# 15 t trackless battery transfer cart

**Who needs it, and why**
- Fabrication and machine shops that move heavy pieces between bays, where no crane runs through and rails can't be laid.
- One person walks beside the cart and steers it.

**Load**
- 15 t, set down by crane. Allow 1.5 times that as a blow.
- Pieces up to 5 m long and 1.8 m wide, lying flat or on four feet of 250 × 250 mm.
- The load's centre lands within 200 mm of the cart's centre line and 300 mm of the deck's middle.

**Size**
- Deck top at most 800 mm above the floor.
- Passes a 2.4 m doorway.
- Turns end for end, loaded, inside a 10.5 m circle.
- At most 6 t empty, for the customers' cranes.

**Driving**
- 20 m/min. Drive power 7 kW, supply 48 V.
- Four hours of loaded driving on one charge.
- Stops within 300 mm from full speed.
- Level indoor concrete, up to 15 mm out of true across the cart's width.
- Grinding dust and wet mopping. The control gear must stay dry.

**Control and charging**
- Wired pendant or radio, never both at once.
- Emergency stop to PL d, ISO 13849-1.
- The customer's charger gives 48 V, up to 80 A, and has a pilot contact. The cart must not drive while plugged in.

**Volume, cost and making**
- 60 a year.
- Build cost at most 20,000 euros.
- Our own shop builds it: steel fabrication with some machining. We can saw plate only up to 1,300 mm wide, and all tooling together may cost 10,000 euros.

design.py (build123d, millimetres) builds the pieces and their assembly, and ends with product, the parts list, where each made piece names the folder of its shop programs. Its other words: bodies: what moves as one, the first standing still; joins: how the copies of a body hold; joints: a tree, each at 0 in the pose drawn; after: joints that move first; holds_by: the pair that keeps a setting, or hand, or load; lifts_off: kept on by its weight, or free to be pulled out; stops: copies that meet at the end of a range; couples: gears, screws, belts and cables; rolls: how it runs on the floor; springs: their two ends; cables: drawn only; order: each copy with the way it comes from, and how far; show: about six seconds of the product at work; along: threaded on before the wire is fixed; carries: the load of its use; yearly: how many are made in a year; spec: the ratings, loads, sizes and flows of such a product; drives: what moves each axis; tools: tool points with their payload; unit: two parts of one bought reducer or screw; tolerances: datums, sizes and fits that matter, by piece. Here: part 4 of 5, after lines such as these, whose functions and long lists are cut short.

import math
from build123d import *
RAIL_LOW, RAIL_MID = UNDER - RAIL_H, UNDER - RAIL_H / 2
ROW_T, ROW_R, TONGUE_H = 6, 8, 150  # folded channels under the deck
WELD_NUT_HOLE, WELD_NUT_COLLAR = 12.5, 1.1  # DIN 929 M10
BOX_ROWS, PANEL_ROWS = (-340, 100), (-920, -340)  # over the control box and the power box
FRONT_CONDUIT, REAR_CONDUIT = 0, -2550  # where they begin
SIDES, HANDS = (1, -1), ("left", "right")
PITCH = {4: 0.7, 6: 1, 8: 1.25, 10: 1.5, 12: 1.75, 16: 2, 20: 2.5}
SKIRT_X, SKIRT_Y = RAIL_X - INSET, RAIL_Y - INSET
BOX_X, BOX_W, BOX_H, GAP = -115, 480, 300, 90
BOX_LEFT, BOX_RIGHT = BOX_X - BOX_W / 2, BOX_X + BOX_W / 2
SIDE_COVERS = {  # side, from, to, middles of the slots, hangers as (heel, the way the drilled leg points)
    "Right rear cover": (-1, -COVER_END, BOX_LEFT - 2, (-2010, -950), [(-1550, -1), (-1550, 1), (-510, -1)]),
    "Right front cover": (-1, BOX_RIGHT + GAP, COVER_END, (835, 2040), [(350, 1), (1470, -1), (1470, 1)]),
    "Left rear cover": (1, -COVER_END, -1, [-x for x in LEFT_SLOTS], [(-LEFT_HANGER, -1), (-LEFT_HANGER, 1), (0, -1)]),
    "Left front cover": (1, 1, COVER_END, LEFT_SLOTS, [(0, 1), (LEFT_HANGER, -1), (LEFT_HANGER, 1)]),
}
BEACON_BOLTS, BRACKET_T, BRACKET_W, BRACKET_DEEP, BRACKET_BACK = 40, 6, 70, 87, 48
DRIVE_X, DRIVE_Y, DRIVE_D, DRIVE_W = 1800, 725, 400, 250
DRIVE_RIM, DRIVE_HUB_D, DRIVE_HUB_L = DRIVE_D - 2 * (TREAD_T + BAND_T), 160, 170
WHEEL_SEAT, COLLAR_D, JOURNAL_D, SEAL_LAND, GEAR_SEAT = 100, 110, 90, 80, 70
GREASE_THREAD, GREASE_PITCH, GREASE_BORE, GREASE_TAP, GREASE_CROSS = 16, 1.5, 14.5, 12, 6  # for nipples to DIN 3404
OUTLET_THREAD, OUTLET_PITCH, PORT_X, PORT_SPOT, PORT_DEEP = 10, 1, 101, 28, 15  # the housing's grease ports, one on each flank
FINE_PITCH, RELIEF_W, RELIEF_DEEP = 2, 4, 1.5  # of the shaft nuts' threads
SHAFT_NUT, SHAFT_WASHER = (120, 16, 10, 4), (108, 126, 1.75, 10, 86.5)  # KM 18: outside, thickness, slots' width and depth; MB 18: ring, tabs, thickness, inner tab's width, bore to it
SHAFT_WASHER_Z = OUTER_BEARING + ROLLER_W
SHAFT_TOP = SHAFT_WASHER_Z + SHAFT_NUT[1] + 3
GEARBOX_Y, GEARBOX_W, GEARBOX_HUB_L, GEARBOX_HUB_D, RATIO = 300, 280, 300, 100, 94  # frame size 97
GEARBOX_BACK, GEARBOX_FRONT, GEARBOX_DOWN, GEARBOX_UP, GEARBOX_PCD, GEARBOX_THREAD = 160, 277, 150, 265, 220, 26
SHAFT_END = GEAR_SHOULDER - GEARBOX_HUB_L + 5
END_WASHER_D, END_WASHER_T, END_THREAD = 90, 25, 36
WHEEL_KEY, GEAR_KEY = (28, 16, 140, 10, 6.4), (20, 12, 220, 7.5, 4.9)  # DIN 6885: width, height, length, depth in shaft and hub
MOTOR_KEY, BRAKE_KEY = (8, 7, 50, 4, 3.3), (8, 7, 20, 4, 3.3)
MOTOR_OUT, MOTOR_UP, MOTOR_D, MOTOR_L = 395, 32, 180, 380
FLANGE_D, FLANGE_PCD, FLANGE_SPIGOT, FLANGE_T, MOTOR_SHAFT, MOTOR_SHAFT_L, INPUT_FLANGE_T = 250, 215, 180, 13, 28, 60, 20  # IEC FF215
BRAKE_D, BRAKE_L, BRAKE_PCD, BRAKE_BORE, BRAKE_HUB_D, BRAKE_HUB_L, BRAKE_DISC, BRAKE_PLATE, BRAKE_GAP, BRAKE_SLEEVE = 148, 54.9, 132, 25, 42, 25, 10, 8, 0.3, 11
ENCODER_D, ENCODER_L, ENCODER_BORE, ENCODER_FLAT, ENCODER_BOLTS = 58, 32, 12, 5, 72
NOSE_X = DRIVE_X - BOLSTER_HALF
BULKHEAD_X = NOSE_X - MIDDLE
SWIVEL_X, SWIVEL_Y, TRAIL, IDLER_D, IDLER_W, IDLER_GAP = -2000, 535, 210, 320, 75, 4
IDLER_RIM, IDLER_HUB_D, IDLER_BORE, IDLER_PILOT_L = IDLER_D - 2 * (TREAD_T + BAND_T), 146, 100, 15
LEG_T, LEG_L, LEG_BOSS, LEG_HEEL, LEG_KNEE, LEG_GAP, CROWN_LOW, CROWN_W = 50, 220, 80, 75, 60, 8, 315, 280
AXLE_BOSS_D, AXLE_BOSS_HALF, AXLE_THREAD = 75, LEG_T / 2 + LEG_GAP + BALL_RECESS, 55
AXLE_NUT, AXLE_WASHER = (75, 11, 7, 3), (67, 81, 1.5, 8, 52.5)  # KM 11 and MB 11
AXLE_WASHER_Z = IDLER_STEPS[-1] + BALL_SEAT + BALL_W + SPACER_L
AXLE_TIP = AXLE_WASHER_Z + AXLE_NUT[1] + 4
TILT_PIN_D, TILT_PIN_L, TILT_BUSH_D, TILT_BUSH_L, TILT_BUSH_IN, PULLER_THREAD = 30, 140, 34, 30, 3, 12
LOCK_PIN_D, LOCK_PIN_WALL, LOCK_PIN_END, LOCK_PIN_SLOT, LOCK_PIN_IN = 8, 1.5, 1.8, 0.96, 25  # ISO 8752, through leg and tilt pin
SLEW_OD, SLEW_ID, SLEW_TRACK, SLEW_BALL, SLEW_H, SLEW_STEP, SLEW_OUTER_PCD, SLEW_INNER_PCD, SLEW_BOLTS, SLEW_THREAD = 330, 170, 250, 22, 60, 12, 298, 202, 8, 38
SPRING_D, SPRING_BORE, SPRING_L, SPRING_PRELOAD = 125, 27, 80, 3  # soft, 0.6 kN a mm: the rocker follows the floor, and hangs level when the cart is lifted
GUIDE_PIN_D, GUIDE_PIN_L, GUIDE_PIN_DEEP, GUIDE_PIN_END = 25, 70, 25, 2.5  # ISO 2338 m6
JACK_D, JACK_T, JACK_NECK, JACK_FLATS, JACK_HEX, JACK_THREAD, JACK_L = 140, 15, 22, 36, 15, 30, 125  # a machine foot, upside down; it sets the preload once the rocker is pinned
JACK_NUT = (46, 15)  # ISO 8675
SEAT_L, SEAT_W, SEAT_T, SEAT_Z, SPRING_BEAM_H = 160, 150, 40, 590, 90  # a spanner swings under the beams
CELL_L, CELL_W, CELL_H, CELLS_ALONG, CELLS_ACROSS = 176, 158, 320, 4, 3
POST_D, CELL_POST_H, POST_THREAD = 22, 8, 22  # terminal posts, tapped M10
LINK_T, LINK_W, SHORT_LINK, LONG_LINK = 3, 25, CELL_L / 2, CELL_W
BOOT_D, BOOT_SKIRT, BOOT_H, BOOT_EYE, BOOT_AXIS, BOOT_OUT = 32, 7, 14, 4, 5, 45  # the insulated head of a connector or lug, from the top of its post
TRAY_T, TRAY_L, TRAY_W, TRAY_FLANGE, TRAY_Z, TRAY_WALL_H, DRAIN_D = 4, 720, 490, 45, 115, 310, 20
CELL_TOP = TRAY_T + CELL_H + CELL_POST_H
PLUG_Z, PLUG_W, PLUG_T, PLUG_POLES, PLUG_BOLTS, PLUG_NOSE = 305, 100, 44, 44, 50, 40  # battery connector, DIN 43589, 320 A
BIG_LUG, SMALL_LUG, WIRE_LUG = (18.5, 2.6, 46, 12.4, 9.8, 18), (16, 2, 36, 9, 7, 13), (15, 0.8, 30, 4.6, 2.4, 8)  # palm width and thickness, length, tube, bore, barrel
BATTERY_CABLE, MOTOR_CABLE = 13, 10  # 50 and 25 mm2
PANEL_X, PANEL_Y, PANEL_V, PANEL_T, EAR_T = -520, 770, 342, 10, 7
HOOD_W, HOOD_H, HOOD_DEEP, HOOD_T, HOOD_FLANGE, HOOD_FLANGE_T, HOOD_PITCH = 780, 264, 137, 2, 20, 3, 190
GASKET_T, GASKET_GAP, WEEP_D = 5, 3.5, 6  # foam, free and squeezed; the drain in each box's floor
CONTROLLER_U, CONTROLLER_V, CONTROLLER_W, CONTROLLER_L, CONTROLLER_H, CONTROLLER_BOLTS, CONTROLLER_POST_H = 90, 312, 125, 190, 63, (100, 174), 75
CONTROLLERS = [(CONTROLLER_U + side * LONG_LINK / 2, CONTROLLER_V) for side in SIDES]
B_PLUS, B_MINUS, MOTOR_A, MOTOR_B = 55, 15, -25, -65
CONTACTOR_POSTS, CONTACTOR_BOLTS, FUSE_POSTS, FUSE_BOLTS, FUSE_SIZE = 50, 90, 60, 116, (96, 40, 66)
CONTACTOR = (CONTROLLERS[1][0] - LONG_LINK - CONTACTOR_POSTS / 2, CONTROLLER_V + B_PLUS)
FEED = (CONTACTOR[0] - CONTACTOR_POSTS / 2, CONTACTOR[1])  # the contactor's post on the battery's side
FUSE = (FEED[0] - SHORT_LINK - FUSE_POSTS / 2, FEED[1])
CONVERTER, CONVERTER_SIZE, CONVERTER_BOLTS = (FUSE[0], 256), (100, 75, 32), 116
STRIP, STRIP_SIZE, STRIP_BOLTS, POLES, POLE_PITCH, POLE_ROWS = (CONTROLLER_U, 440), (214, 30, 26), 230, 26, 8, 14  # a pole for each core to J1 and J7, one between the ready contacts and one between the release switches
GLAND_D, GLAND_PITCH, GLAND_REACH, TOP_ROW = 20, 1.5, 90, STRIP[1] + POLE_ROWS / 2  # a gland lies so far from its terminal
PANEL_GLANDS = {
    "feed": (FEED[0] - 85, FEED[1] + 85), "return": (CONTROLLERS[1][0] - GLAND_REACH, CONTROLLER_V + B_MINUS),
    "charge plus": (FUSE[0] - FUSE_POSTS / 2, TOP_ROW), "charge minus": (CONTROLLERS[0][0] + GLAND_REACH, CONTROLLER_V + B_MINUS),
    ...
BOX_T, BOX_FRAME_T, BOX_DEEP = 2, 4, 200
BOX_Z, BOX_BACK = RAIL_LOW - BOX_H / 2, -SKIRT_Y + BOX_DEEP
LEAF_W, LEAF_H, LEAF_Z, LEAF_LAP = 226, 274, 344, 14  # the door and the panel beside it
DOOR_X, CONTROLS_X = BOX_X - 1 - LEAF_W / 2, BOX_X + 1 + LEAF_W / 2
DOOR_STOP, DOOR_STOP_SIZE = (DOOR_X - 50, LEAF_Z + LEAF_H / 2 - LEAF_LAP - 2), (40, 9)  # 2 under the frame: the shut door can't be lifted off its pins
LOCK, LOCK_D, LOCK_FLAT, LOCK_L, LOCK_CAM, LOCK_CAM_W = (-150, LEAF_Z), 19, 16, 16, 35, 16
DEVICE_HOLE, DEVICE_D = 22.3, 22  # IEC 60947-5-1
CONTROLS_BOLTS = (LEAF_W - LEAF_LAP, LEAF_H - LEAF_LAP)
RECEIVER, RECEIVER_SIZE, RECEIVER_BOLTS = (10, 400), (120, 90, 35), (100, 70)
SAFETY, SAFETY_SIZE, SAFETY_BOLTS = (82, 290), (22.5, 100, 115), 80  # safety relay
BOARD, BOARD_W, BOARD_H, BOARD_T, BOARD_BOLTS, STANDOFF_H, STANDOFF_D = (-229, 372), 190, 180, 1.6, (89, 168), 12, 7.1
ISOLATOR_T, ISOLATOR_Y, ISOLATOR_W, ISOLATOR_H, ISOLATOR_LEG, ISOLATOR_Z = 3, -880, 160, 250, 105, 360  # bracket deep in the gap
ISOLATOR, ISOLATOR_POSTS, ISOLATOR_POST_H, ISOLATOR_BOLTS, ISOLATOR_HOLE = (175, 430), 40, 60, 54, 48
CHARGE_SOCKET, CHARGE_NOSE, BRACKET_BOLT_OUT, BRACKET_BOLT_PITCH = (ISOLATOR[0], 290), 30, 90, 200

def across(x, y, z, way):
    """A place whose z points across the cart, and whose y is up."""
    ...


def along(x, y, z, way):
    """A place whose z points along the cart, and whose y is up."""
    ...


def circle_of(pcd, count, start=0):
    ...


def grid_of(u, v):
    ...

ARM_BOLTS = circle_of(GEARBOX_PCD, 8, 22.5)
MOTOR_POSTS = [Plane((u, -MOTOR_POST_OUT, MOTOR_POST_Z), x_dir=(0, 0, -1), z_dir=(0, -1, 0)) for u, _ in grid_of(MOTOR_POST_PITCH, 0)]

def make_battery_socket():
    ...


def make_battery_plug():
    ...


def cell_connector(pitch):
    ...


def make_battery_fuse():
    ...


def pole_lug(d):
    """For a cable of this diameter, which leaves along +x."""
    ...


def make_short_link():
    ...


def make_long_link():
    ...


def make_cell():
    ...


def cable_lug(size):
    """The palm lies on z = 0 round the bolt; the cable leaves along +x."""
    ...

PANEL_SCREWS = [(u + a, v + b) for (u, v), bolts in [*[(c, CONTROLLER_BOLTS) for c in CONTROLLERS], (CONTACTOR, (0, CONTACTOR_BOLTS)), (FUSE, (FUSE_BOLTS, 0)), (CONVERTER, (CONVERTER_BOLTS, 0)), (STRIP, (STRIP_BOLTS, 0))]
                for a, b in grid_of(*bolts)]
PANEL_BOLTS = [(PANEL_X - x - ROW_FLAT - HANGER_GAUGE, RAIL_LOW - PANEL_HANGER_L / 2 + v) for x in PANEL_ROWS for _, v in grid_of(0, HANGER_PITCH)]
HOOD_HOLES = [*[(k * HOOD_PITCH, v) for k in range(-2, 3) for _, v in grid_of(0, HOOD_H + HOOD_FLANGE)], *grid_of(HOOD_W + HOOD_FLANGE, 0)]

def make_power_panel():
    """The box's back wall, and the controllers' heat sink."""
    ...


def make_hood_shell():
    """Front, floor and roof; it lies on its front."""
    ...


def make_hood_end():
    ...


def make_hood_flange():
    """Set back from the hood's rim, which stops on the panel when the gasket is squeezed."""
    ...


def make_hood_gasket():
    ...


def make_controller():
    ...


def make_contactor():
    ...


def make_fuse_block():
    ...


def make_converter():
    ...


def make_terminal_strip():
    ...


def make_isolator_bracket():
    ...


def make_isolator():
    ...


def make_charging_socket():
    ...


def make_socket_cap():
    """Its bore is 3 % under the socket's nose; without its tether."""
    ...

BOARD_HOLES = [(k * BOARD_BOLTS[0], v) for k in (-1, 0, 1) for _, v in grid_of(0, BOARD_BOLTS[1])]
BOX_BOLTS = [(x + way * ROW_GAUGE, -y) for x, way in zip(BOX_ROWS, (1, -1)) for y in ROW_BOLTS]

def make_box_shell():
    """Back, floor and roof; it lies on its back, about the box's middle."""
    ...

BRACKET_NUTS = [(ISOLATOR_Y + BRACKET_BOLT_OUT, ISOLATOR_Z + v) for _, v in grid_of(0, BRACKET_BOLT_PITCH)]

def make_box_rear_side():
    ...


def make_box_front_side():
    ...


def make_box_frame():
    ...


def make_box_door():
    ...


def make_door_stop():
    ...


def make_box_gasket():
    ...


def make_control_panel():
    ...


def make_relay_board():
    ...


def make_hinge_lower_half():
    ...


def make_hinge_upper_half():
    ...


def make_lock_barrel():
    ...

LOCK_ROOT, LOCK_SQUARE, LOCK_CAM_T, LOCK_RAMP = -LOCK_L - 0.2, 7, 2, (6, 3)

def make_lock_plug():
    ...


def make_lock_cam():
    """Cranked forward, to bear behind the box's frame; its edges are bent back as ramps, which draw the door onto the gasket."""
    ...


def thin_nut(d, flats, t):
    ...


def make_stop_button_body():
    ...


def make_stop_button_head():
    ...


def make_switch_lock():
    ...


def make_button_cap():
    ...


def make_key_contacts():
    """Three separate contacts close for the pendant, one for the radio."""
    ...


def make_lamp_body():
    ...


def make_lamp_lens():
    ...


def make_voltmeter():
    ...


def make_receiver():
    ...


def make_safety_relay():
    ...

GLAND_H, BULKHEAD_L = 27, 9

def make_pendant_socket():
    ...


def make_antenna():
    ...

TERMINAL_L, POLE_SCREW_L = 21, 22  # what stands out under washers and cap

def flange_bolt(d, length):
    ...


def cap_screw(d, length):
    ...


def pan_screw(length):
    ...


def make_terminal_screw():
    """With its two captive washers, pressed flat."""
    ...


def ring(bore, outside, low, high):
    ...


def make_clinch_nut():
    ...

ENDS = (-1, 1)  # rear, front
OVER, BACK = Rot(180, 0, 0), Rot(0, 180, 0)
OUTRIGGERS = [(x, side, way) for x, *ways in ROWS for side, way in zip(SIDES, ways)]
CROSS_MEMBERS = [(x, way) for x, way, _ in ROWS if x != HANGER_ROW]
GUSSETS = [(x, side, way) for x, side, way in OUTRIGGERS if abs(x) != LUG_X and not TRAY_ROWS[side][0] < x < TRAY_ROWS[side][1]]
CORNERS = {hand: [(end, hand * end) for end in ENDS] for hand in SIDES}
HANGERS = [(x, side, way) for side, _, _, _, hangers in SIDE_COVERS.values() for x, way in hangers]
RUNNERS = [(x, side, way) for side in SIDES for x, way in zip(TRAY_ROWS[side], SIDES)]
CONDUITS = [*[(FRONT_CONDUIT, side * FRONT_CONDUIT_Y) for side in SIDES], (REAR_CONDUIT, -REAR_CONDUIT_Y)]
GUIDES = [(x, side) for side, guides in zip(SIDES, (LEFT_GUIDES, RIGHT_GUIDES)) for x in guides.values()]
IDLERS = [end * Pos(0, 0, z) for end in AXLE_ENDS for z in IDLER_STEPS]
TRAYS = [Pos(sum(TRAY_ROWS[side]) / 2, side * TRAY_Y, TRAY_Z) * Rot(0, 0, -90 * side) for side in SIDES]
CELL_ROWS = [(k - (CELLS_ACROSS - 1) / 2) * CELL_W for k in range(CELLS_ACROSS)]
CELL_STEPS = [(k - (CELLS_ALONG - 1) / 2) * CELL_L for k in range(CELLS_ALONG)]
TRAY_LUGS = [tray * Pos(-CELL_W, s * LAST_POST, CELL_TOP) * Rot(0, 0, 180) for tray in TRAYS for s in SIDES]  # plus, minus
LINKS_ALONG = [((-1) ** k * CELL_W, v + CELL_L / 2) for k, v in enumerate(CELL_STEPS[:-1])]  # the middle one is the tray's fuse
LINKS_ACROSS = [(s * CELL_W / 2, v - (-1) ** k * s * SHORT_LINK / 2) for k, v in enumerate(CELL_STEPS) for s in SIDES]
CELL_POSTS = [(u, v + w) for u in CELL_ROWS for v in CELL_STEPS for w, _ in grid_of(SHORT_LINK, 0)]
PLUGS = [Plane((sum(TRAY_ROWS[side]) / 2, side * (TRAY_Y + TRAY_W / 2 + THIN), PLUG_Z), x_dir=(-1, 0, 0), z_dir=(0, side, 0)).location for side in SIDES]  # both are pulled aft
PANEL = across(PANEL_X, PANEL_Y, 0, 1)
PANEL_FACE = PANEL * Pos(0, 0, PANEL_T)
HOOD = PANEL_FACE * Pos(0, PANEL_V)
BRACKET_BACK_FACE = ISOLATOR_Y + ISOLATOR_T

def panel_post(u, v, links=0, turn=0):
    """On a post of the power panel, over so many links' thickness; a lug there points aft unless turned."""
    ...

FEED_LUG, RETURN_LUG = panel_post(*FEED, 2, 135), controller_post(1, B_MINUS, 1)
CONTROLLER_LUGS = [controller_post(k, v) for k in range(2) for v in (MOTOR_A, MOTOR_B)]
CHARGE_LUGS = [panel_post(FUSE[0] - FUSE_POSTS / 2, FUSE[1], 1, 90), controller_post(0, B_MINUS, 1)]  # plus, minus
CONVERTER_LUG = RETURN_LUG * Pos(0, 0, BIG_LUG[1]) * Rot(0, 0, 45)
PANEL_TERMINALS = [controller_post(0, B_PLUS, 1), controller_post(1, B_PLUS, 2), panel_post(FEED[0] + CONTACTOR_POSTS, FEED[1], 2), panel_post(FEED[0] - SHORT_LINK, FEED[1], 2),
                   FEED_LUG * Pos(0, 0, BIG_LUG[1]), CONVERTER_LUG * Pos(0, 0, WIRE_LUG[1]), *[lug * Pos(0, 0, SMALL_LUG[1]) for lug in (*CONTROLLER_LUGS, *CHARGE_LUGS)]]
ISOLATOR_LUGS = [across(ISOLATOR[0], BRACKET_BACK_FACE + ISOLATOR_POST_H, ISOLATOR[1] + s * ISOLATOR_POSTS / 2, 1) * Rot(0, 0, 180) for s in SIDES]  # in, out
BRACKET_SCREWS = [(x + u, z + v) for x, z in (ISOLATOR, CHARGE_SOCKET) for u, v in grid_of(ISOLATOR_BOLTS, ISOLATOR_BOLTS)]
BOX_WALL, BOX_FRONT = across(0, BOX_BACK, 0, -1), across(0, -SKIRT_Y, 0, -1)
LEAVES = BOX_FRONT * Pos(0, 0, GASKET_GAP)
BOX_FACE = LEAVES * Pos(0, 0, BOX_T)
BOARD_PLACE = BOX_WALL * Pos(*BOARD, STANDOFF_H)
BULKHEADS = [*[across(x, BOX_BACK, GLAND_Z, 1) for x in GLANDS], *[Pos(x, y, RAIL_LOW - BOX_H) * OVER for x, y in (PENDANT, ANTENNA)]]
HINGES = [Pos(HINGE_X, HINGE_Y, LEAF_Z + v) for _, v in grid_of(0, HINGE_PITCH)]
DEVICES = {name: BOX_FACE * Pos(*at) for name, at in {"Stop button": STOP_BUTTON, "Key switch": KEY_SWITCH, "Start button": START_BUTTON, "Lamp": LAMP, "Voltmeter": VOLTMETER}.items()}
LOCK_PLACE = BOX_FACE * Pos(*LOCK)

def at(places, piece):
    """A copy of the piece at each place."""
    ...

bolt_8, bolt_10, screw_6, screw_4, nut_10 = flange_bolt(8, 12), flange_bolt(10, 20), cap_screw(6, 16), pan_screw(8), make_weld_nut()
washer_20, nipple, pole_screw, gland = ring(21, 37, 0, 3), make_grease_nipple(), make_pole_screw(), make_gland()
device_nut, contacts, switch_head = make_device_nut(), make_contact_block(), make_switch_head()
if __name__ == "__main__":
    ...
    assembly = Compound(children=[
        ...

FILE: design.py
        *at([p * Pos(u, v, TRAY_T) * Rot(0, 0, 90 if u else -90) for p in TRAYS for u in CELL_ROWS for v in CELL_STEPS], make_cell()),  # Battery cell
        *at([p * Pos(u, v, CELL_TOP) * Rot(0, 0, 90) for p in TRAYS for u, v in LINKS_ALONG[::2]], cell_connector(SHORT_LINK)),  # Short connector
        *at([p * Pos(u, v, CELL_TOP) for p in TRAYS for u, v in LINKS_ACROSS], cell_connector(LONG_LINK)),  # Long connector
        *at([p * Pos(*LINKS_ALONG[1], CELL_TOP) * Rot(0, 0, 90) for p in TRAYS], make_battery_fuse()),  # Battery fuse
        *at([*TRAY_LUGS, *ISOLATOR_LUGS], pole_lug(BATTERY_CABLE)),  # Pole lug
        *at([p * Pos(u, v, CELL_TOP + BOOT_EYE) for p in TRAYS for u, v in CELL_POSTS], pole_screw),  # Cell screw
        *at(PLUGS, make_battery_socket()),  # Battery socket
        *at(PLUGS, make_battery_plug()),  # Battery plug
        *at([p * Pos(u, 0, PLUG_T) for p in PLUGS for u, _ in grid_of(PLUG_BOLTS, 0)], cap_screw(6, 50)),  # Socket screw

        PANEL * make_power_panel(),  # Power panel-1
        *at([PANEL_FACE * Pos(u, v) for u, v in PANEL_BOLTS], flange_bolt(8, 20)),  # Panel bolt
        *at([PANEL * Pos(u, v) * OVER for u, v in PANEL_GLANDS.values()], gland),  # Panel gland
        *at([PANEL_FACE * Pos(u, v) for u, v in CONTROLLERS], make_controller()),  # Motor controller
        PANEL_FACE * Pos(*CONTACTOR) * Rot(0, 0, 90) * make_contactor(),  # Main contactor-1
        PANEL_FACE * Pos(*FUSE) * make_fuse_block(),  # Fuse block-1
        PANEL_FACE * Pos(*CONVERTER) * make_converter(),  # Converter-1
        PANEL_FACE * Pos(*STRIP) * make_terminal_strip(),  # Terminal strip-1
        *at([PANEL_FACE * Pos(u, v, EAR_T) for u, v in PANEL_SCREWS], screw_6),  # Panel screw
        *at([*[panel_post(CONTROLLER_U, CONTROLLER_V + v) for v in (B_PLUS, B_MINUS)], panel_post(CONTROLLER_U - LONG_LINK, FEED[1], 1)], make_long_link()),  # Long link
        panel_post(FEED[0] - SHORT_LINK / 2, FEED[1], 1) * make_short_link(),  # Short link-1
        *at([FEED_LUG, RETURN_LUG], cable_lug(BIG_LUG)),  # Battery cable lug
        *at([*CONTROLLER_LUGS, *CHARGE_LUGS], cable_lug(SMALL_LUG)),  # Cable lug
        CONVERTER_LUG * cable_lug(WIRE_LUG),  # Wire lug-1
        *at(PANEL_TERMINALS, make_terminal_screw()),  # Terminal screw
        HOOD * Pos(0, 0, HOOD_DEEP) * BACK * make_hood_shell(),  # Hood shell-1
        *at([along(PANEL_X + end * (HOOD_W - HOOD_T) / 2 - HOOD_T / 2, PANEL_Y + PANEL_T + HOOD_DEEP, PANEL_V, 1) for end in ENDS], make_hood_end()),  # Hood end
        HOOD * Pos(0, 0, GASKET_GAP) * make_hood_flange(),  # Hood flange-1
        HOOD * Pos(0, 0, GASKET_GAP - GASKET_T) * make_hood_gasket(),  # Hood gasket-1
        *at([HOOD * Pos(u, v, GASKET_GAP + HOOD_FLANGE_T) for u, v in HOOD_HOLES], screw_6),  # Hood screw
        Plane((BOX_RIGHT, ISOLATOR_Y, ISOLATOR_Z), x_dir=(0, 0, 1), z_dir=(0, 1, 0)).location * make_isolator_bracket(),  # Isolator bracket-1
        across(ISOLATOR[0], BRACKET_BACK_FACE, ISOLATOR[1], 1) * make_isolator(),  # Isolator-1
        across(CHARGE_SOCKET[0], BRACKET_BACK_FACE, CHARGE_SOCKET[1], 1) * make_charging_socket(),  # Charging socket-1
        across(CHARGE_SOCKET[0], BRACKET_BACK_FACE - CHARGE_NOSE, CHARGE_SOCKET[1], -1) * make_socket_cap(),  # Socket cap-1
        *at([p * Pos(0, 0, BOOT_EYE) for p in ISOLATOR_LUGS], pole_screw),  # Isolator pole screw
        *at([across(x, ISOLATOR_Y, z, -1) for x, z in BRACKET_SCREWS], screw_6),  # Switchgear screw
        *at([along(BOX_RIGHT + ISOLATOR_T, y, z, 1) for y, z in BRACKET_NUTS], cap_screw(6, 10)),  # Bracket screw
        *at([along(BOX_RIGHT - BOX_T, y, z, -1) for y, z in BRACKET_NUTS], make_clinch_nut()),  # Clinch nut

        BOX_WALL * Pos(BOX_X, BOX_Z) * make_box_shell(),  # Box shell-1
        along(BOX_LEFT, BOX_BACK, BOX_Z, 1) * make_box_rear_side(),  # Box rear side-1
        along(BOX_RIGHT - BOX_T, BOX_BACK, BOX_Z, 1) * make_box_front_side(),  # Box front side-1
        BOX_FRONT * Pos(0, 0, -BOX_FRAME_T) * make_box_frame(),  # Box frame-1
        *at([Pos(x, y, RAIL_LOW - BOX_T) * OVER for x, y in BOX_BOLTS], bolt_10),  # Box bolt
        *at([Pos(x, y, RAIL_LOW + ROW_T) for x, y in BOX_BOLTS], nut_10),  # Box nut
        *at([LEAVES * Pos(x, LEAF_Z, -GASKET_T) for x in (DOOR_X, CONTROLS_X)], make_box_gasket()),  # Box gasket
        LEAVES * make_box_door(),  # Box door-1
        Pos(DOOR_STOP[0], -SKIRT_Y - GASKET_GAP, DOOR_STOP[1] - BOX_FRAME_T) * make_door_stop(),  # Door stop-1
        *at(HINGES, make_hinge_lower_half()),  # Hinge lower half
        *at(HINGES, make_hinge_upper_half()),  # Hinge upper half
        LOCK_PLACE * make_lock_barrel(),  # Lock barrel-1
        LOCK_PLACE * make_lock_plug(),  # Lock plug-1
        LOCK_PLACE * Pos(0, 0, -BOX_T) * OVER * thin_nut(LOCK_D, 22, 3),  # Lock nut-1
        LOCK_PLACE * make_lock_cam(),  # Lock cam-1
        LOCK_PLACE * Pos(0, 0, LOCK_ROOT - LOCK_CAM_T) * OVER * screw_4,  # Lock screw, thread lock-1
        LEAVES * make_control_panel(),  # Control panel-1
        *at([BOX_FACE * Pos(CONTROLS_X + u, LEAF_Z + v) for u, v in grid_of(*CONTROLS_BOLTS)], pan_screw(12)),  # Control panel screw
        DEVICES["Stop button"] * make_stop_button_body(),  # Stop button body-1
        DEVICES["Stop button"] * make_stop_button_head(),  # Stop button head-1
        DEVICES["Stop button"] * device_nut,  # Stop button nut-1
        DEVICES["Stop button"] * contacts,  # Stop button contacts-1
        DEVICES["Key switch"] * switch_head,  # Key switch body-1
        DEVICES["Key switch"] * make_switch_lock(),  # Key switch lock-1
        DEVICES["Key switch"] * device_nut,  # Key switch nut-1
        DEVICES["Key switch"] * make_key_contacts(),  # Key switch contacts-1
        DEVICES["Start button"] * switch_head,  # Start button body-1
        DEVICES["Start button"] * make_button_cap(),  # Start button cap-1
        DEVICES["Start button"] * device_nut,  # Start button nut-1
        DEVICES["Start button"] * contacts,  # Start button contacts-1
        DEVICES["Lamp"] * make_lamp_body(),  # Lamp body-1
        DEVICES["Lamp"] * make_lamp_lens(),  # Lamp lens-1
        DEVICES["Lamp"] * device_nut,  # Lamp nut-1
        DEVICES["Voltmeter"] * make_voltmeter(),  # Voltmeter body-1
        DEVICES["Voltmeter"] * device_nut,  # Voltmeter nut-1
        *at([BOX_WALL * Pos(BOARD[0] + u, BOARD[1] + v) for u, v in BOARD_HOLES], ring(4, STANDOFF_D, 0, STANDOFF_H)),  # Standoff
        BOARD_PLACE * make_relay_board(),  # Relay board-1
        *at([BOARD_PLACE * Pos(u, v, BOARD_T) for u, v in BOARD_HOLES], screw_4),  # Board screw
        BOX_WALL * Pos(*RECEIVER, BOX_T) * make_receiver(),  # Radio receiver-1
        *at([BOX_WALL * Pos(RECEIVER[0] + u, RECEIVER[1] + v) * OVER for u, v in grid_of(*RECEIVER_BOLTS)], pan_screw(10)),  # Receiver screw
        BOX_WALL * Pos(*SAFETY, BOX_T) * make_safety_relay(),  # Safety relay-1
        *at([BOX_WALL * Pos(SAFETY[0], SAFETY[1] + v) * OVER for _, v in grid_of(0, SAFETY_BOLTS)], pan_screw(10)),  # Safety relay screw
        *at(BULKHEADS[:-2], gland),  # Cable gland
        BULKHEADS[-2] * make_pendant_socket(),  # Pendant socket-1
        BULKHEADS[-1] * make_antenna(),  # Antenna-1
        *at([p * Pos(0, 0, -BOX_T) * OVER for p in BULKHEADS], thin_nut(GLAND_D, 24, 3.5)),  # Gland nut
    ])


# ================================================================ product
def one(name, k=0):
    return f"{name}-{k + 1}"


def some(name, count, k=0):
    """The k-th run of so many copies."""
    return [one(name, k * count + i) for i in range(count)]


def unit(k, counts):
    """The copies of the k-th of several like units."""
    return [copy for name, count in counts.items() for copy in some(name, count, k)]


def made(folder, material, finish, *threads):
    return {"folder": folder, "material": material, "finish": finish, **({"threads": list(threads)} if threads else {})}


def bought(name, material, finish, grams, *threads):
    return {"bought": name, "material": material, "finish": finish, "grams": grams, **({"threads": list(threads)} if threads else {})}


def thread(male, d, start, end, pitch=None):
    return {"male": male, "d": d, "pitch": pitch or PITCH[d], "from": list(start), "to": list(end)}


def tapped(d, mouths, top, deep):
    """Like holes along z, from a face at top; a negative depth runs upward."""
    return [thread(False, d, (u, v, top), (u, v, top - deep)) for u, v in mouths]


def screwed(male, d, pitch, top, low):
    return thread(male, d, (0, 0, top), (0, 0, low), pitch)


def flange_bolts(d, length, grams):
    return bought(f"serrated hex flange bolt M{d} x {length}, class 8.8, zinc plated, DIN 6921", "steel, class 8.8", "zinc steel", grams, screwed(True, d, PITCH[d], -2 * PITCH[d], -length))


def standard(name):
    return {"bought": name, "finish": "zinc steel"}


def joined(kind, first, others):
    return [[first, other, kind] for other in others]


def put(copies, way=None, travel=None):
    copies = [copies] if isinstance(copies, str) else list(copies)
    return {"put": copies, **({"from": list(way), "travel": travel} if way else {})}


def steer(copies, *moves):
    return {"put": copies, "path": [list(move) for move in moves]}


def group(name, *steps):
    return {"group": name, "steps": list(steps)}


def cable(d, finish, *corners):
    """A cable on the frame, in straight runs with bends of 3.6 diameters."""
    points = [Vector(corner) for corner in corners]
    ways = [(b - a).normalized() for a, b in zip(points, points[1:])]
    through = [(points[0], ways[0])]
    for corner, before, after in zip(points[1:], ways, ways[1:]):
        cut = 3.6 * d * math.tan(math.radians(before.get_angle(after)) / 2)
        through += [(corner - before * cut, before), (corner + after * cut, after)]
    through.append((points[-1], ways[-1]))
    return {"d": d, "finish": finish, "through": [["frame", [round(c, 2) for c in point], [round(c, 4) for c in way]] for point, way in through]}


def spot(place, u=0, v=0, w=0):
    return (place * Pos(u, v, w)).position


def mouth(place, size, out=0):
    """Where a cable enters its lug."""
    return spot(place, size[2] - size[0] / 2 + out, 0, size[3] / 2)


BLUE, YELLOW, GREY, BLACK, DRIVE_GREY = "#2b3166 paint", "#f5a012 paint", "#c4c6c2 paint", "#1c1c1e paint", "#3c4146 paint"
S235, S355, DC01, C45, DUCTILE = "mild steel S235", "structural steel S355", "steel DC01", "steel C45", "ductile iron"
MOTOR = "permanent-magnet DC traction motor 48 V 3.5 kW 1500 rpm, 22 N m at 88 A, 60 N m at 240 A, IEC flange FF215, second shaft end, with suppression capacitors"
GEARBOX = f"helical-bevel gearbox, size 97, {RATIO}:1, 4300 N m lasting, 7000 peak, hollow shaft {GEAR_SEAT} x {GEARBOX_HUB_L}, IEC input FF215"
BRAKE = "spring-applied brake 32 N m, 24 V, bore 25, 148 x 54.9, with latching hand release, a sealed microswitch 1 A that opens when it is pulled, and one 4-core lead"
ENCODER = "hollow-shaft encoder 58 mm, bore 12 with a flat, 1024 lines, 5 to 30 V, with spring tether"
ROLLER = "spherical roller bearing 22218 W33, 90 x 160 x 40, with lubrication groove"
BALL = "deep groove ball bearing 6212-2RS C3, 60 x 110 x 22, sealed and greased for life"
JACK = f"steel machine foot {JACK_D}, stem M{JACK_THREAD} x 2 turning on its greased pad, {JACK_L} high, 200 kN"
SLEW = "four-point slewing bearing 170 x 330 x 60, sealed, without teeth"
DRIVE_TYRE, IDLER_TYRE = [f"press-on polyurethane tyre {d} x {width} x {rim}, {tonnes} t" for d, width, rim, tonnes in ((DRIVE_D, DRIVE_W, DRIVE_RIM, 9), (IDLER_D, IDLER_W, IDLER_RIM, 2.4))]
BATTERY_CONNECTOR = "keyed two-pole battery connector 320 A, DIN 43589, touch-proof"
BEACON = "flashing LED beacon with buzzer, 24 V 5 W, red, 70 mm"
HINGE, CAM_LOCK = "weld-on lift-off hinge, 10 across, 40 long, with welding webs and a fixed thrust ring", "cam lock 19 x 16, cranked cam 35, 2 keys, keyed alike"
DEVICE_NAMES = {"Stop button": "mushroom emergency stop switch for a 22.3 hole, latching, turn to release, two opening contacts, 10 A", "Key switch": "key switch for a 22.3 hole, three positions, latching, three separate closing contacts on one side and one on the other, 10 A",
                "Start button": "green push button switch for a 22.3 hole, spring return, two closing contacts, 10 A", "Lamp": "signal lamp 22 mm, LED, 24 V AC/DC, red, screw terminals",
                "Voltmeter": "panel voltmeter 22 mm, LED, 6 to 100 V DC, screw terminals"}
SWITCHES = ("Stop button", "Key switch", "Start button")

PIECES = {
    "Deck plate": made("deck_plate", S355, BLUE),
    "Side rail": made("side_rail", S235, BLUE),
    "End rail": made("end_rail", S235, BLUE),
    "Girder": made("girder", S355, BLUE),
    "Girder end plate": made("girder_end_plate", S355, BLUE),
    "Girder nose": made("girder_nose", S355, BLUE),
    "Nose end plate": made("nose_end_plate", S355, BLUE),
    "Outrigger": made("outrigger", S235, BLUE),
    "Cross member": made("cross_member", S235, BLUE),
    "Gusset": made("gusset", S355, BLUE),
    "Bolster bulkhead": made("bolster_bulkhead", S355, BLUE),
    "Bolster plate": made("bolster_plate", S355, BLUE),
    "Bolster tie": made("bolster_tie", S355, BLUE),
    "Bolster web": made("bolster_web", S355, BLUE),
    "Bearing pad": made("bearing_pad", S355, BLUE),
    "Torque lug": made("torque_lug", S355, BLUE),
    "Pivot hanger": made("pivot_hanger", S355, BLUE),
    "Rocker stop": made("rocker_stop", S355, BLUE),
    "Spring beam": made("spring_beam", S355, BLUE),
    "Spring seat": made("spring_seat", S355, BLUE, screwed(False, JACK_THREAD, FINE_PITCH, SEAT_T, 0)),
    "Conduit": made("conduit", S235, BLUE),
    "Cable guide": made("cable_guide", S235, BLUE),
    "End bush": bought("ribbed push-in cable protection bush for a tube of 42 bore", "PP", "black plastic", 5),
    "Lifting lug": made("lifting_lug", S355, BLUE),
    "Corner post": made("corner_post", S235, BLUE),
    "Mirrored corner post": made("mirrored_corner_post", S235, BLUE),
    "Cover hanger": made("cover_hanger", S235, BLUE),
    "Panel hanger": made("panel_hanger", S235, BLUE),
    "Cover tab": made("cover_tab", S235, BLUE),
    "Tray runner": made("tray_runner", S235, BLUE),
    "Beacon bracket": made("beacon_bracket", S235, BLUE),
    **{name: made(name.lower().replace(" ", "_"), DC01, YELLOW) for name in (*SIDE_COVERS, "End cover")},
    "Side cover bolt": flange_bolts(8, 12, 14.6),
    "End cover bolt": flange_bolts(8, 12, 14.6),
    "Beacon base": bought(BEACON, "ABS", "#d8d8d4 plastic", 130, *tapped(6, grid_of(0, BEACON_BOLTS), 0, -16)),
    "Beacon lens": bought(BEACON, "PC", "#c8201c plastic", 65),
    "Beacon screw": standard("ISO4762 M6x20"),

    "Drive wheel core": made("drive_wheel_core", DUCTILE, BLACK),
    "Drive tyre band": bought(DRIVE_TYRE, S355, BLACK, 10600),
    "Drive tyre": bought(DRIVE_TYRE, "polyurethane, 95 Shore A", "#33261f plastic", 8800),
    "Drive shaft": made("drive_shaft", "alloy steel 42CrMo4", "ground steel", screwed(True, JOURNAL_D, FINE_PITCH, SHAFT_TOP, SHAFT_WASHER_Z), screwed(False, 20, PITCH[20], SHAFT_END, SHAFT_END + END_THREAD)),
    **{name: bought("parallel key DIN6885 A {} x {} x {}, steel C45".format(*key), C45, "bare steel", grams)
       for name, key, grams in (("Wheel key", WHEEL_KEY, 470), ("Gearbox key", GEAR_KEY, 330), ("Motor key", MOTOR_KEY, 21), ("Brake key", BRAKE_KEY, 8))},
    "Wheel spacer": made("wheel_spacer", C45, "ground steel"),
    "Bearing housing": made("bearing_housing", DUCTILE, DRIVE_GREY),
    **{name: bought("button-head grease nipple M16 x 1.5, DIN 3404", "steel", "zinc steel", 36, screwed(True, GREASE_THREAD, GREASE_PITCH, 0, -8)) for name in ("Housing nipple", "Grease nipple")},
    "Grease relief": bought("grease relief fitting M10 x 1, opens at 0.3 bar", "steel", "zinc steel", 8, screwed(True, OUTLET_THREAD, OUTLET_PITCH, 0, -7)),
    "Housing seal": bought("rotary shaft seal 110 x 130 x 12, type A, nbr", "rubber NBR", "black rubber", 62),
    "Roller bearing outer ring": bought(ROLLER, "bearing steel 100Cr6", "ground steel", 1250),
    "Roller bearing inner ring": bought(ROLLER, "bearing steel 100Cr6", "ground steel", 2150),
    "Shaft tab washer": bought("tab washer MB 18, 90 x 126 x 1.75, DIN 5406", DC01, "bare steel", 60),
    "Shaft lock nut": bought("slotted shaft nut KM 18, M90 x 2, DIN 981", C45, "blackened steel", 560, screwed(False, JOURNAL_D, FINE_PITCH, SHAFT_NUT[1], 0)),
    "Circlip": {**bought("shaft circlip DIN 471 90 x 3, groove 86.5 x 3.15", "spring steel", "blackened steel", 44), "flexible": True},
    "Outer cap": made("outer_cap", C45, DRIVE_GREY),
    "Inner cap": made("inner_cap", C45, DRIVE_GREY),
    "Cap seal": bought("rotary shaft seal 80 x 100 x 10, type A, nbr", "rubber NBR", "black rubber", 40),
    "Cap bolt": flange_bolts(10, 30, 33),
    "Housing shim": made("housing_shim", DC01, "zinc steel"),
    "Housing washer": standard("ISO7089 M20"),
    "Housing bolt": standard("ISO4017 M20x65"),
    "Gearbox case": bought(GEARBOX, "cast iron", DRIVE_GREY, 118000, *[t for s in SIDES for t in tapped(16, ARM_BOLTS, s * GEARBOX_W / 2, s * GEARBOX_THREAD)],
                           *[thread(False, 12, (MOTOR_OUT, MOTOR_UP + u, v), (MOTOR_OUT - INPUT_FLANGE_T, MOTOR_UP + u, v)) for u, v in circle_of(FLANGE_PCD, 4, 45)]),
    "Gearbox output": bought(GEARBOX, "case-hardening steel 16MnCr5", "ground steel", 33000),
    "Gearbox input": bought(GEARBOX, "case-hardening steel 16MnCr5", "ground steel", 4500),
    "End washer": made("end_washer", C45, "zinc steel"),
    "Shaft end bolt, thread lock": standard("ISO4017 M20x60"),
    "Torque arm": made("torque_arm", S355, DRIVE_GREY),
    "Torque arm bolt, thread lock": standard("ISO4017 M16x35"),
    "Torque bush": bought("rubber-metal bush 20 x 60 x 50", "rubber NR", "black rubber", 400),
    "Torque shim": made("torque_shim", S235, "zinc steel"),
    "Torque washer": standard("ISO7089 M20"),
    "Torque bolt": standard("ISO4017 M20x120"),
    "Torque nut": standard("ISO7040 M20"),
    "Motor stator": bought(MOTOR, "steel", BLACK, 30000, *tapped(6, circle_of(BRAKE_PCD, 3, 90), MOTOR_L, 18),
                           *[thread(False, 10, post.origin, post.origin - post.z_dir * POST_THREAD) for post in MOTOR_POSTS]),
    "Motor rotor": bought(MOTOR, "steel", "bare steel", 13000),
    "Motor screw": standard("ISO4762 M12x30"),
    "Brake body": bought(BRAKE, "steel", "zinc steel", 2828, *tapped(4, grid_of(ENCODER_BOLTS, 0), BRAKE_L, 10)),
    "Brake plate": bought(BRAKE, "steel", "zinc steel", 957),
    "Brake disc": bought(BRAKE, "steel, with friction linings", "dark grey paint", 415),
    "Brake lever": bought(BRAKE, "steel", "zinc steel", 290),
    "Release switch": bought(BRAKE, "PBT-GF30", "black plastic", 20),
    "Brake screw": standard("ISO4762 M6x70"),
    "Encoder body": bought(ENCODER, "aluminium", "black plastic", 170),
    "Encoder hub": bought(ENCODER, "stainless steel 304", "bare steel", 40),
    "Encoder tether": {**bought(ENCODER, "stainless spring steel 301", "bare steel", 5), "flexible": True},
    "Encoder screw": standard("ISO7045 M4x8"),
    "Motor lug": bought("fully insulated cable lug 25 mm2, M10", "copper, insulated", "black plastic", 35),
    **{name: bought(f"insulated pole screw M10 x {POLE_SCREW_L}, with captive spring washer and thread lock", "stainless steel 304", "black plastic", 28, screwed(True, 10, PITCH[10], 0, -POLE_SCREW_L))
       for name in ("Motor pole screw", "Cell screw", "Isolator pole screw")},

    "Rocker cheek": made("rocker_cheek", S355, BLACK),
    "Rocker tube": made("rocker_tube", S355, BLACK),
    "Rocker bush": made("rocker_bush", "phosphor bronze", "bronze"),
    "Rocker pin": made("rocker_pin", "alloy steel 42CrMo4", "ground steel"),
    "Keeper": made("keeper", S355, "zinc steel"),
    "Keeper bolt": flange_bolts(12, 30, 49.5),
    "Swivel pad": made("swivel_pad", S355, BLACK),
    "Spring guide pin": {"bought": f"ISO2338 {GUIDE_PIN_D}x{GUIDE_PIN_L}"},
    "Rocker spring": bought(f"elastomer compression spring {SPRING_D} x {SPRING_BORE} x {SPRING_L}, 60 Shore A, 0.6 kN a mm", "polyurethane rubber", "#b5471f rubber", 1150),
    "Jack pad": bought(JACK, C45, "zinc steel", 2300),
    "Preload jack": bought(JACK, C45, "zinc steel", 600, screwed(True, JACK_THREAD, FINE_PITCH, JACK_L, JACK_NECK + JACK_HEX + 3)),
    "Jack nut": bought(f"thin hexagon nut M{JACK_THREAD} x 2, ISO 8675", "steel, class 05", "zinc steel", 130, screwed(False, JACK_THREAD, FINE_PITCH, JACK_NUT[1], 0)),
    "Slewing bearing outer ring": bought(SLEW, "alloy steel 42CrMo4", "blackened steel", 11800, *tapped(16, circle_of(SLEW_OUTER_PCD, SLEW_BOLTS, 22.5), SLEW_H, SLEW_THREAD)),
    "Slewing bearing inner ring": bought(SLEW, "alloy steel 42CrMo4", "blackened steel", 8900),
    "Swivel pad bolt": standard("ISO4017 M16x80"),
    "Fork bolt": standard("ISO4017 M16x70"),
    "Fork crown": made("fork_crown", S355, BLACK),
    "Fork leg": made("fork_leg", S355, BLACK),
    "Idler axle": made("idler_axle", "alloy steel 42CrMo4", "ground steel", *[screwed(True, AXLE_THREAD, FINE_PITCH, s * AXLE_TIP, s * AXLE_WASHER_Z) for s in SIDES]),
    "Tilt bush": bought(f"wrapped composite bush {TILT_PIN_D} x {TILT_BUSH_D} x {TILT_BUSH_L}", "mild steel strip with sintered bronze and PTFE lining", "tin-plated steel", 45),
    "Tilt pin": made("tilt_pin", "alloy steel 42CrMo4", "ground steel"),
    "Lock pin": bought(f"slotted spring pin ISO 8752 {LOCK_PIN_D} x {LEG_T}, heavy duty, 42.76 kN", "spring steel", "oiled spring steel", 11.2),
    "Axle tab washer": bought("tab washer MB 11, 55 x 81 x 1.5, DIN 5406", DC01, "bare steel", 22),
    "Axle lock nut": bought("slotted shaft nut KM 11, M55 x 2, DIN 981", C45, "blackened steel", 160, screwed(False, AXLE_THREAD, FINE_PITCH, AXLE_NUT[1], 0)),
    "Idler spacer": made("idler_spacer", S355, "zinc steel"),
    "Distance tube": made("distance_tube", S355, "bare steel"),
    "Ball bearing outer ring": bought(BALL, "bearing steel 100Cr6", "ground steel", 370),
    "Ball bearing inner ring": bought(BALL, "bearing steel 100Cr6", "ground steel", 420),
    "Idler wheel core": made("idler_wheel_core", DUCTILE, BLACK),
    "Idler tyre band": bought(IDLER_TYRE, S355, BLACK, 2450),
    "Idler tyre": bought(IDLER_TYRE, "polyurethane, 95 Shore A", "#33261f plastic", 2000),

    "Tray body": made("tray_body", S235, BLACK),
    "Tray wall": made("tray_wall", S235, BLACK),
    "Socket pad": made("socket_pad", S235, BLACK),
    "Cell packer": made("cell_packer", "foam", "black rubber"),
    "Battery cell": bought("sealed lead-acid traction battery cell 2 V 400 Ah, M10 posts", "PP, lead", "#34373b plastic", 25000, *tapped(10, grid_of(SHORT_LINK, 0), CELL_H + CELL_POST_H, POST_THREAD)),
    **{name: bought(f"flexible insulated cell connector 70 mm2, M10, {pitch:.0f} between centres", "copper, insulated", "black plastic", grams) for name, pitch, grams in (("Short connector", SHORT_LINK, 95), ("Long connector", LONG_LINK, 150))},
    "Battery fuse": bought(f"battery fuse 80 V 250 A in an insulated cell connector, M10, {SHORT_LINK:.0f} between centres", "copper, insulated", "red plastic", 140),
    "Pole lug": bought("fully insulated cable lug 50 mm2, M10", "copper, insulated", "black plastic", 45),
    "Battery socket": bought(BATTERY_CONNECTOR, "PA6-GF30", "black plastic", 520),
    "Battery plug": bought(BATTERY_CONNECTOR, "PA6-GF30", "black plastic", 480),
    "Socket screw": standard("ISO4762 M6x50"),
    "Tray bolt": flange_bolts(10, 20, 28),
    **{name: bought("hexagon weld nut M10, DIN 929, unplated", "steel C10C", finish, 10, screwed(False, 10, PITCH[10], 8, -WELD_NUT_COLLAR)) for name, finish in (("Tray nut", BLACK), ("Box nut", BLUE))},

    "Power panel": made("power_panel", "aluminium 5052-H32", "aluminium", *[thread(False, GLAND_D, (u, v, 0), (u, v, PANEL_T), GLAND_PITCH) for u, v in PANEL_GLANDS.values()]),
    "Panel bolt": flange_bolts(8, 20, 17.8),

    "Motor controller": bought("reversing DC motor controller 48 V, 240 A peak, 100 A lasting, with ramps, stall cut-out, precharge from its key input, encoder input, a speed input of 0 to 5 V, a ready contact and a brake contact",
                               "aluminium", "black plastic", 1900,
                               *tapped(10, [(0, v) for v in (B_PLUS, B_MINUS, MOTOR_A, MOTOR_B)], CONTROLLER_POST_H, POST_THREAD)),
    "Main contactor": bought("DC main contactor 80 V 250 A, coil 24 V 12 W, with mirror contact", "PBT-GF30", "black plastic", 750, *tapped(10, grid_of(0, CONTACTOR_POSTS), CONTROLLER_POST_H + LINK_T, POST_THREAD)),
    "Fuse block": bought("fuse block 80 V with one inlet, a bolt-down fuse 80 A and a blade fuse 10 A", "PA6-GF30", "black plastic", 290, *tapped(10, grid_of(FUSE_POSTS, 0), CONTROLLER_POST_H + LINK_T, POST_THREAD)),
    "Converter": bought("DC-DC converter 48 V to 24 V, 10 A", "aluminium", "aluminium", 420),
    "Terminal strip": bought(f"terminal strip, {POLES} poles, 4 mm2, 30 A", "PA6", "grey plastic", 260),
    "Panel screw": standard("ISO4762 M6x16"),
    "Short link": made("short_link", "copper", "tin"),
    "Long link": made("long_link", "copper", "tin"),
    "Battery cable lug": bought("bare ring terminal 50 mm2, M10", "copper", "tin", 16.5),
    "Cable lug": bought("bare ring terminal 25 mm2, M10", "copper", "tin", 7.5),
    "Wire lug": bought("bare ring terminal 2.5 mm2, M10", "copper", "tin", 1.8),
    "Terminal screw": bought("hex screw M10 x 25 with captive conical spring washer and plain washer, DIN 6900", "steel, class 8.8", "zinc steel", 34, screwed(True, 10, PITCH[10], -1, -TERMINAL_L)),
    "Hood shell": made("hood_shell", DC01, GREY),
    "Hood end": made("hood_end", DC01, GREY),
    "Hood flange": made("hood_flange", DC01, GREY),
    "Hood gasket": made("hood_gasket", "foam", "black rubber"),
    "Hood screw": standard("ISO4762 M6x16"),
    "Isolator bracket": made("isolator_bracket", S235, BLACK),
    "Isolator": bought("battery isolator switch 48 V 300 A, rear mounted", "PA6-GF30", "black plastic", 380,
                       *tapped(6, grid_of(ISOLATOR_BOLTS, ISOLATOR_BOLTS), 0, -16), *tapped(10, grid_of(0, ISOLATOR_POSTS), ISOLATOR_POST_H, POST_THREAD)),
    "Charging socket": bought("charging socket 48 V 80 A, with pilot contact", "PA6-GF30", "black plastic", 260, *tapped(6, grid_of(ISOLATOR_BOLTS, ISOLATOR_BOLTS), 0, -16)),
    "Socket cap": bought("push-on sealing cap for a socket of 46, with tether", "rubber EPDM", "black rubber", 16),
    "Switchgear screw": standard("ISO4762 M6x16"),
    "Bracket screw": standard("ISO4762 M6x10"),
    "Clinch nut": standard("CLINCH M6"),

    **{name: made(name.lower().replace(" ", "_"), DC01, GREY) for name in ("Box shell", "Box rear side", "Box front side", "Box door", "Control panel")},
    "Box frame": made("box_frame", S235, GREY),
    "Door stop": made("door_stop", S235, GREY),
    "Box gasket": made("box_gasket", "foam", "black rubber"),
    "Box bolt": flange_bolts(10, 20, 28),
    "Hinge lower half": bought(HINGE, S235, GREY, 15.3),
    "Hinge upper half": bought(HINGE, S235, GREY, 12),
    "Lock barrel": bought(CAM_LOCK, "zinc die-cast", "chrome", 17.6, screwed(True, LOCK_D, 1, 0, -LOCK_L)),
    "Lock plug": bought(CAM_LOCK, "zinc die-cast", "chrome", 12, *tapped(4, [(0, 0)], LOCK_ROOT - LOCK_CAM_T, -9.5)),
    "Lock nut": bought(CAM_LOCK, "zinc steel", "zinc steel", 3.2, screwed(False, LOCK_D, 1, 3, 0)),
    "Lock cam": bought(CAM_LOCK, "zinc steel", "zinc steel", 12),
    "Lock screw, thread lock": standard("ISO7045 M4x8"),
    "Control panel screw": standard("ISO7045 M4x12"),
    **{f"{name} body": bought(title, "pa6", "black plastic", 14, screwed(True, DEVICE_D, 1.5, -0.5, -12)) for name, title in DEVICE_NAMES.items()},
    **{f"{name} nut": bought(title, "pa6", "grey plastic", 3, screwed(False, DEVICE_D, 1.5, -BOX_T, -BOX_T - 5)) for name, title in DEVICE_NAMES.items()},
    **{f"{name} contacts": bought(DEVICE_NAMES[name], "pa6", "grey plastic", grams) for name, grams in zip(SWITCHES, (24, 46, 24))},
    "Stop button head": bought(DEVICE_NAMES["Stop button"], "pa6", "red plastic", 14),
    "Key switch lock": bought(DEVICE_NAMES["Key switch"], "zinc alloy", "chrome", 24),
    "Start button cap": bought(DEVICE_NAMES["Start button"], "pa6", "#1d5c34 plastic", 3),
    "Lamp lens": bought(DEVICE_NAMES["Lamp"], "PC", "red plastic", 4),
    "Standoff": standard("STANDOFF M4x12"),
    "Relay board": made("relay_board", "FR4", "green plastic"),
    "Board screw": standard("ISO7045 M4x8"),
    "Radio receiver": bought("radio remote receiver 24 V 3 W, four relays, two stop contacts and two speed outputs of 0 to 5 V, with a lead to its antenna", "ABS", "#e0b020 plastic", 320, *tapped(4, grid_of(*RECEIVER_BOLTS), 0, -9)),
    "Receiver screw": standard("ISO7045 M4x10"),
    "Safety relay": bought("safety relay 24 V 2 W, two channels with cross-fault detection, monitored start, two force-guided outputs of 6 A, PL e", "PA6", "#e0b020 plastic", 190, *tapped(4, grid_of(0, SAFETY_BOLTS), 0, -10)),
    "Safety relay screw": standard("ISO7045 M4x10"),
    **{name: bought("nickel-plated cable gland M20 x 1.5 with long thread and sealing ring, clamps 6 to 13", "brass", "nickel", 34, screwed(True, GLAND_D, GLAND_PITCH, 0, -BULKHEAD_L)) for name in ("Cable gland", "Panel gland")},
    "Pendant socket": bought("circular panel socket M20 x 1.5, 12 poles, 3 A, with bridging cap", "brass", "nickel", 55, screwed(True, GLAND_D, GLAND_PITCH, 0, -BULKHEAD_L)),
    "Antenna": bought("stub antenna 433 MHz, bulkhead M20 x 1.5", "TPE", "black plastic", 40, screwed(True, GLAND_D, GLAND_PITCH, 0, -BULKHEAD_L)),
    "Gland nut": bought("brass lock nut M20 x 1.5", "brass", "nickel", 6, screwed(False, GLAND_D, GLAND_PITCH, 3.5, 0)),
}

CELLS = CELLS_ALONG * CELLS_ACROSS
WHEEL_BODY = {"Drive wheel core": 1, "Drive tyre band": 1, "Drive tyre": 1, "Drive shaft": 1, "Wheel key": 1, "Gearbox key": 1, "Wheel spacer": 1, "Roller bearing inner ring": 2,
              "Shaft tab washer": 1, "Shaft lock nut": 1, "Circlip": 1, "Gearbox output": 1, "End washer": 1, "Shaft end bolt, thread lock": 1}
ROTOR_BODY = {"Motor rotor": 1, "Motor key": 1, "Brake key": 1, "Gearbox input": 1, "Brake disc": 1, "Encoder hub": 1}
ROCKER_BODY = {"Rocker cheek": 2, "Rocker tube": 1, "Rocker bush": 2, "Swivel pad": 2, "Spring guide pin": 2, "Rocker spring": 2, "Slewing bearing outer ring": 2, "Swivel pad bolt": 2 * SLEW_BOLTS}
FORK_BODY = {"Slewing bearing inner ring": 1, "Fork bolt": SLEW_BOLTS, "Fork crown": 1, "Fork leg": 1, "Tilt pin": 1, "Lock pin": 1}
AXLE_BODY = {"Idler axle": 1, "Tilt bush": 2, "Axle tab washer": 2, "Axle lock nut": 2, "Idler spacer": 4, "Distance tube": 4, "Ball bearing inner ring": 8}
IDLER_NAMES = [(hand, f"{hand} idler {k + 1}") for hand in HANDS for k in range(4)]
IDLER_BODY = {"Idler wheel core": 1, "Idler tyre band": 1, "Idler tyre": 1, "Ball bearing outer ring": 2}
DECK, GIRDERS, NOSES, SIDE_RAILS = some("Deck plate", 2), some("Girder", 2), some("Girder nose", 2), some("Side rail", 2)
DECK_AT, GIRDER_AT, NOSE_AT, RAIL_AT = [dict(zip(SIDES, pair)) for pair in (DECK, GIRDERS, NOSES, SIDE_RAILS)]
END_RAIL_AT = dict(zip(ENDS, some("End rail", 2)))

OUTRIGGER_AT = {(x, side): one("Outrigger", k) for k, (x, side, _) in enumerate(OUTRIGGERS)}
WELD_NUTS = {OUTRIGGER_AT[row, -1]: some("Box nut", 2, k) for k, row in enumerate(BOX_ROWS)}  # drawn without their pips
WELDS = {  # MAG fillets; the deck's butt weld from both sides; girders and noses welded through to the bulkhead; TIG on the control box
    **{plate: [*DECK[k + 1:], GIRDERS[k], NOSES[k], SIDE_RAILS[k]] for k, plate in enumerate(DECK)},
    **{END_RAIL_AT[end]: [*DECK, *SIDE_RAILS] for end in ENDS},
    **{one(name, k): [beams[k], END_RAIL_AT[end]] for name, beams, end in (("Girder end plate", GIRDERS, -1), ("Nose end plate", NOSES, 1)) for k in range(2)},
    **{one("Outrigger", k): [(NOSE_AT if x > NOSE_X else GIRDER_AT)[side], RAIL_AT[side], DECK_AT[side]] for k, (x, side, _) in enumerate(OUTRIGGERS)},
    **{one("Cross member", k): [*(NOSES if x > NOSE_X else GIRDERS), *DECK] for k, (x, _) in enumerate(CROSS_MEMBERS)},
    **{one("Gusset", k): [GIRDER_AT[row[1]], one("Outrigger", OUTRIGGERS.index(row))] for k, row in enumerate(GUSSETS)},
    "Bolster bulkhead-1": [*GIRDERS, *NOSES, *SIDE_RAILS, *DECK, *some("Bolster web", 2), *some("Bearing pad", 4)],
    **{one("Bolster plate", k): [NOSES[k], SIDE_RAILS[k], DECK[k], one("Bolster web", k), *some("Bearing pad", 2, k)] for k in range(2)},
    "Bolster tie-1": [*NOSES, *DECK],
    **{one("Bolster web", k): [DECK[k]] for k in range(2)},
    **{hanger: [*GIRDERS, *DECK] for hanger in some("Pivot hanger", 2)},
    **{one("Torque lug", k): ["Bolster bulkhead-1", DECK[k // 2]] for k in range(4)},
    **{one("Rocker stop", k): [GIRDERS[k // 2]] for k in range(4)},
    **{one("Spring beam", k): [GIRDERS[k // 2], SIDE_RAILS[k // 2], DECK[k // 2], one("Spring seat", k // 2)] for k in range(4)},
    **{pipe: [one("Cross member", k) for k, (x, _) in enumerate(CROSS_MEMBERS) if FRONT_CONDUIT < x < BULKHEAD_X] for pipe in some("Conduit", 2)},
    "Conduit-3": [GIRDER_AT[-1]],
    **{one("Cable guide", k): [GIRDER_AT[side]] for k, (_, side) in enumerate(GUIDES)},
    **{one("Lifting lug", k): [SIDE_RAILS[k // 2]] for k in range(4)},
    **{one(name, k): [END_RAIL_AT[end], RAIL_AT[side]] for name, hand in (("Corner post", 1), ("Mirrored corner post", -1)) for k, (end, side) in enumerate(CORNERS[hand])},
    **{one("Cover hanger", k): [RAIL_AT[side]] for k, (_, side, _) in enumerate(HANGERS)},
    **{one("Panel hanger", k): [OUTRIGGER_AT[x, 1]] for k, x in enumerate(PANEL_ROWS)},
    **{one("Tray runner", k): [OUTRIGGER_AT[x, side]] for k, (x, side, _) in enumerate(RUNNERS)},
    **{tab: [RAIL_AT[1]] for tab in some("Cover tab", 2)},
    **{one("Beacon bracket", k): [END_RAIL_AT[end]] for k, end in enumerate(ENDS)},
    **{cheek: ["Rocker tube-1", *some("Swivel pad", 2)] for cheek in some("Rocker cheek", 2)},
    **{one("Fork leg", k): [one("Fork crown", k)] for k in range(2)},
    **{one("Tray body", k): unit(k, {"Tray wall": 2, "Tray nut": 2}) for k in range(2)},
    **{one("Socket pad", k): [one("Tray wall", 2 * k + 1)] for k in range(2)},
    "Hood shell-1": some("Hood end", 2),
    "Hood flange-1": ["Hood shell-1", *some("Hood end", 2)],
    "Box shell-1": ["Box rear side-1", "Box front side-1"],
    "Box frame-1": ["Box shell-1", "Box rear side-1", "Box front side-1", *some("Hinge lower half", 2)],
    "Box door-1": [*some("Hinge upper half", 2), "Door stop-1"],
}
PRESSED = {  # seals, rubber bushes and clinch parts are sold oversize or knurled, and drawn as they sit
    **{pipe: some("End bush", 2, k) for k, pipe in enumerate([*some("Conduit", len(CONDUITS)), *some("Cable guide", len(GUIDES))])},
    **{one("Drive wheel core", k): [one("Drive tyre band", k)] for k in range(2)},
    **{one("Idler wheel core", k): unit(k, {"Idler tyre band": 1, "Ball bearing outer ring": 2}) for k in range(len(IDLERS))},
    **{one("Idler axle", k): some("Tilt bush", 2, k) for k in range(2)},
    **{one("Fork leg", k): [one("Lock pin", k)] for k in range(2)},
    **{one("Swivel pad", k): [one("Spring guide pin", k)] for k in range(2)},
    **{one("Drive shaft", k): unit(k, {"Drive wheel core": 1, "Roller bearing inner ring": 2, "Wheel key": 1, "Gearbox key": 1}) for k in range(2)},
    **{one("Motor rotor", k): unit(k, {"Motor key": 1, "Brake key": 1}) for k in range(2)},
    **{one("Bearing housing", k): [one("Housing seal", k)] for k in range(4)},
    **{one("Inner cap", k): [one("Cap seal", k)] for k in range(2)},
    **{one("Torque arm", k): [one("Torque bush", k)] for k in range(2)},
    "Rocker tube-1": some("Rocker bush", 2),
    "Box shell-1": some("Standoff", len(BOARD_HOLES)),
    "Box front side-1": some("Clinch nut", 2),
    "Charging socket-1": ["Socket cap-1"],
}
GLUED = {  # self-adhesive closed-cell foam, drawn at its free thickness
    **{one("Tray wall", k): [one("Cell packer", 4 * (k // 2) + k % 2)] for k in range(4)},
    **{one("Tray body", k): some("Cell packer", 2, 2 * k + 1) for k in range(2)},
    "Hood flange-1": ["Hood gasket-1"],
    "Box door-1": ["Box gasket-1"],
    "Control panel-1": ["Box gasket-2"],
}

ABOVE, BELOW, FORE, AFT, LEFT, RIGHT = (0, 0, 1), (0, 0, -1), (1, 0, 0), (-1, 0, 0), (0, 1, 0), (0, -1, 0)
OUTBOARD, INBOARD = (LEFT, RIGHT), (RIGHT, LEFT)
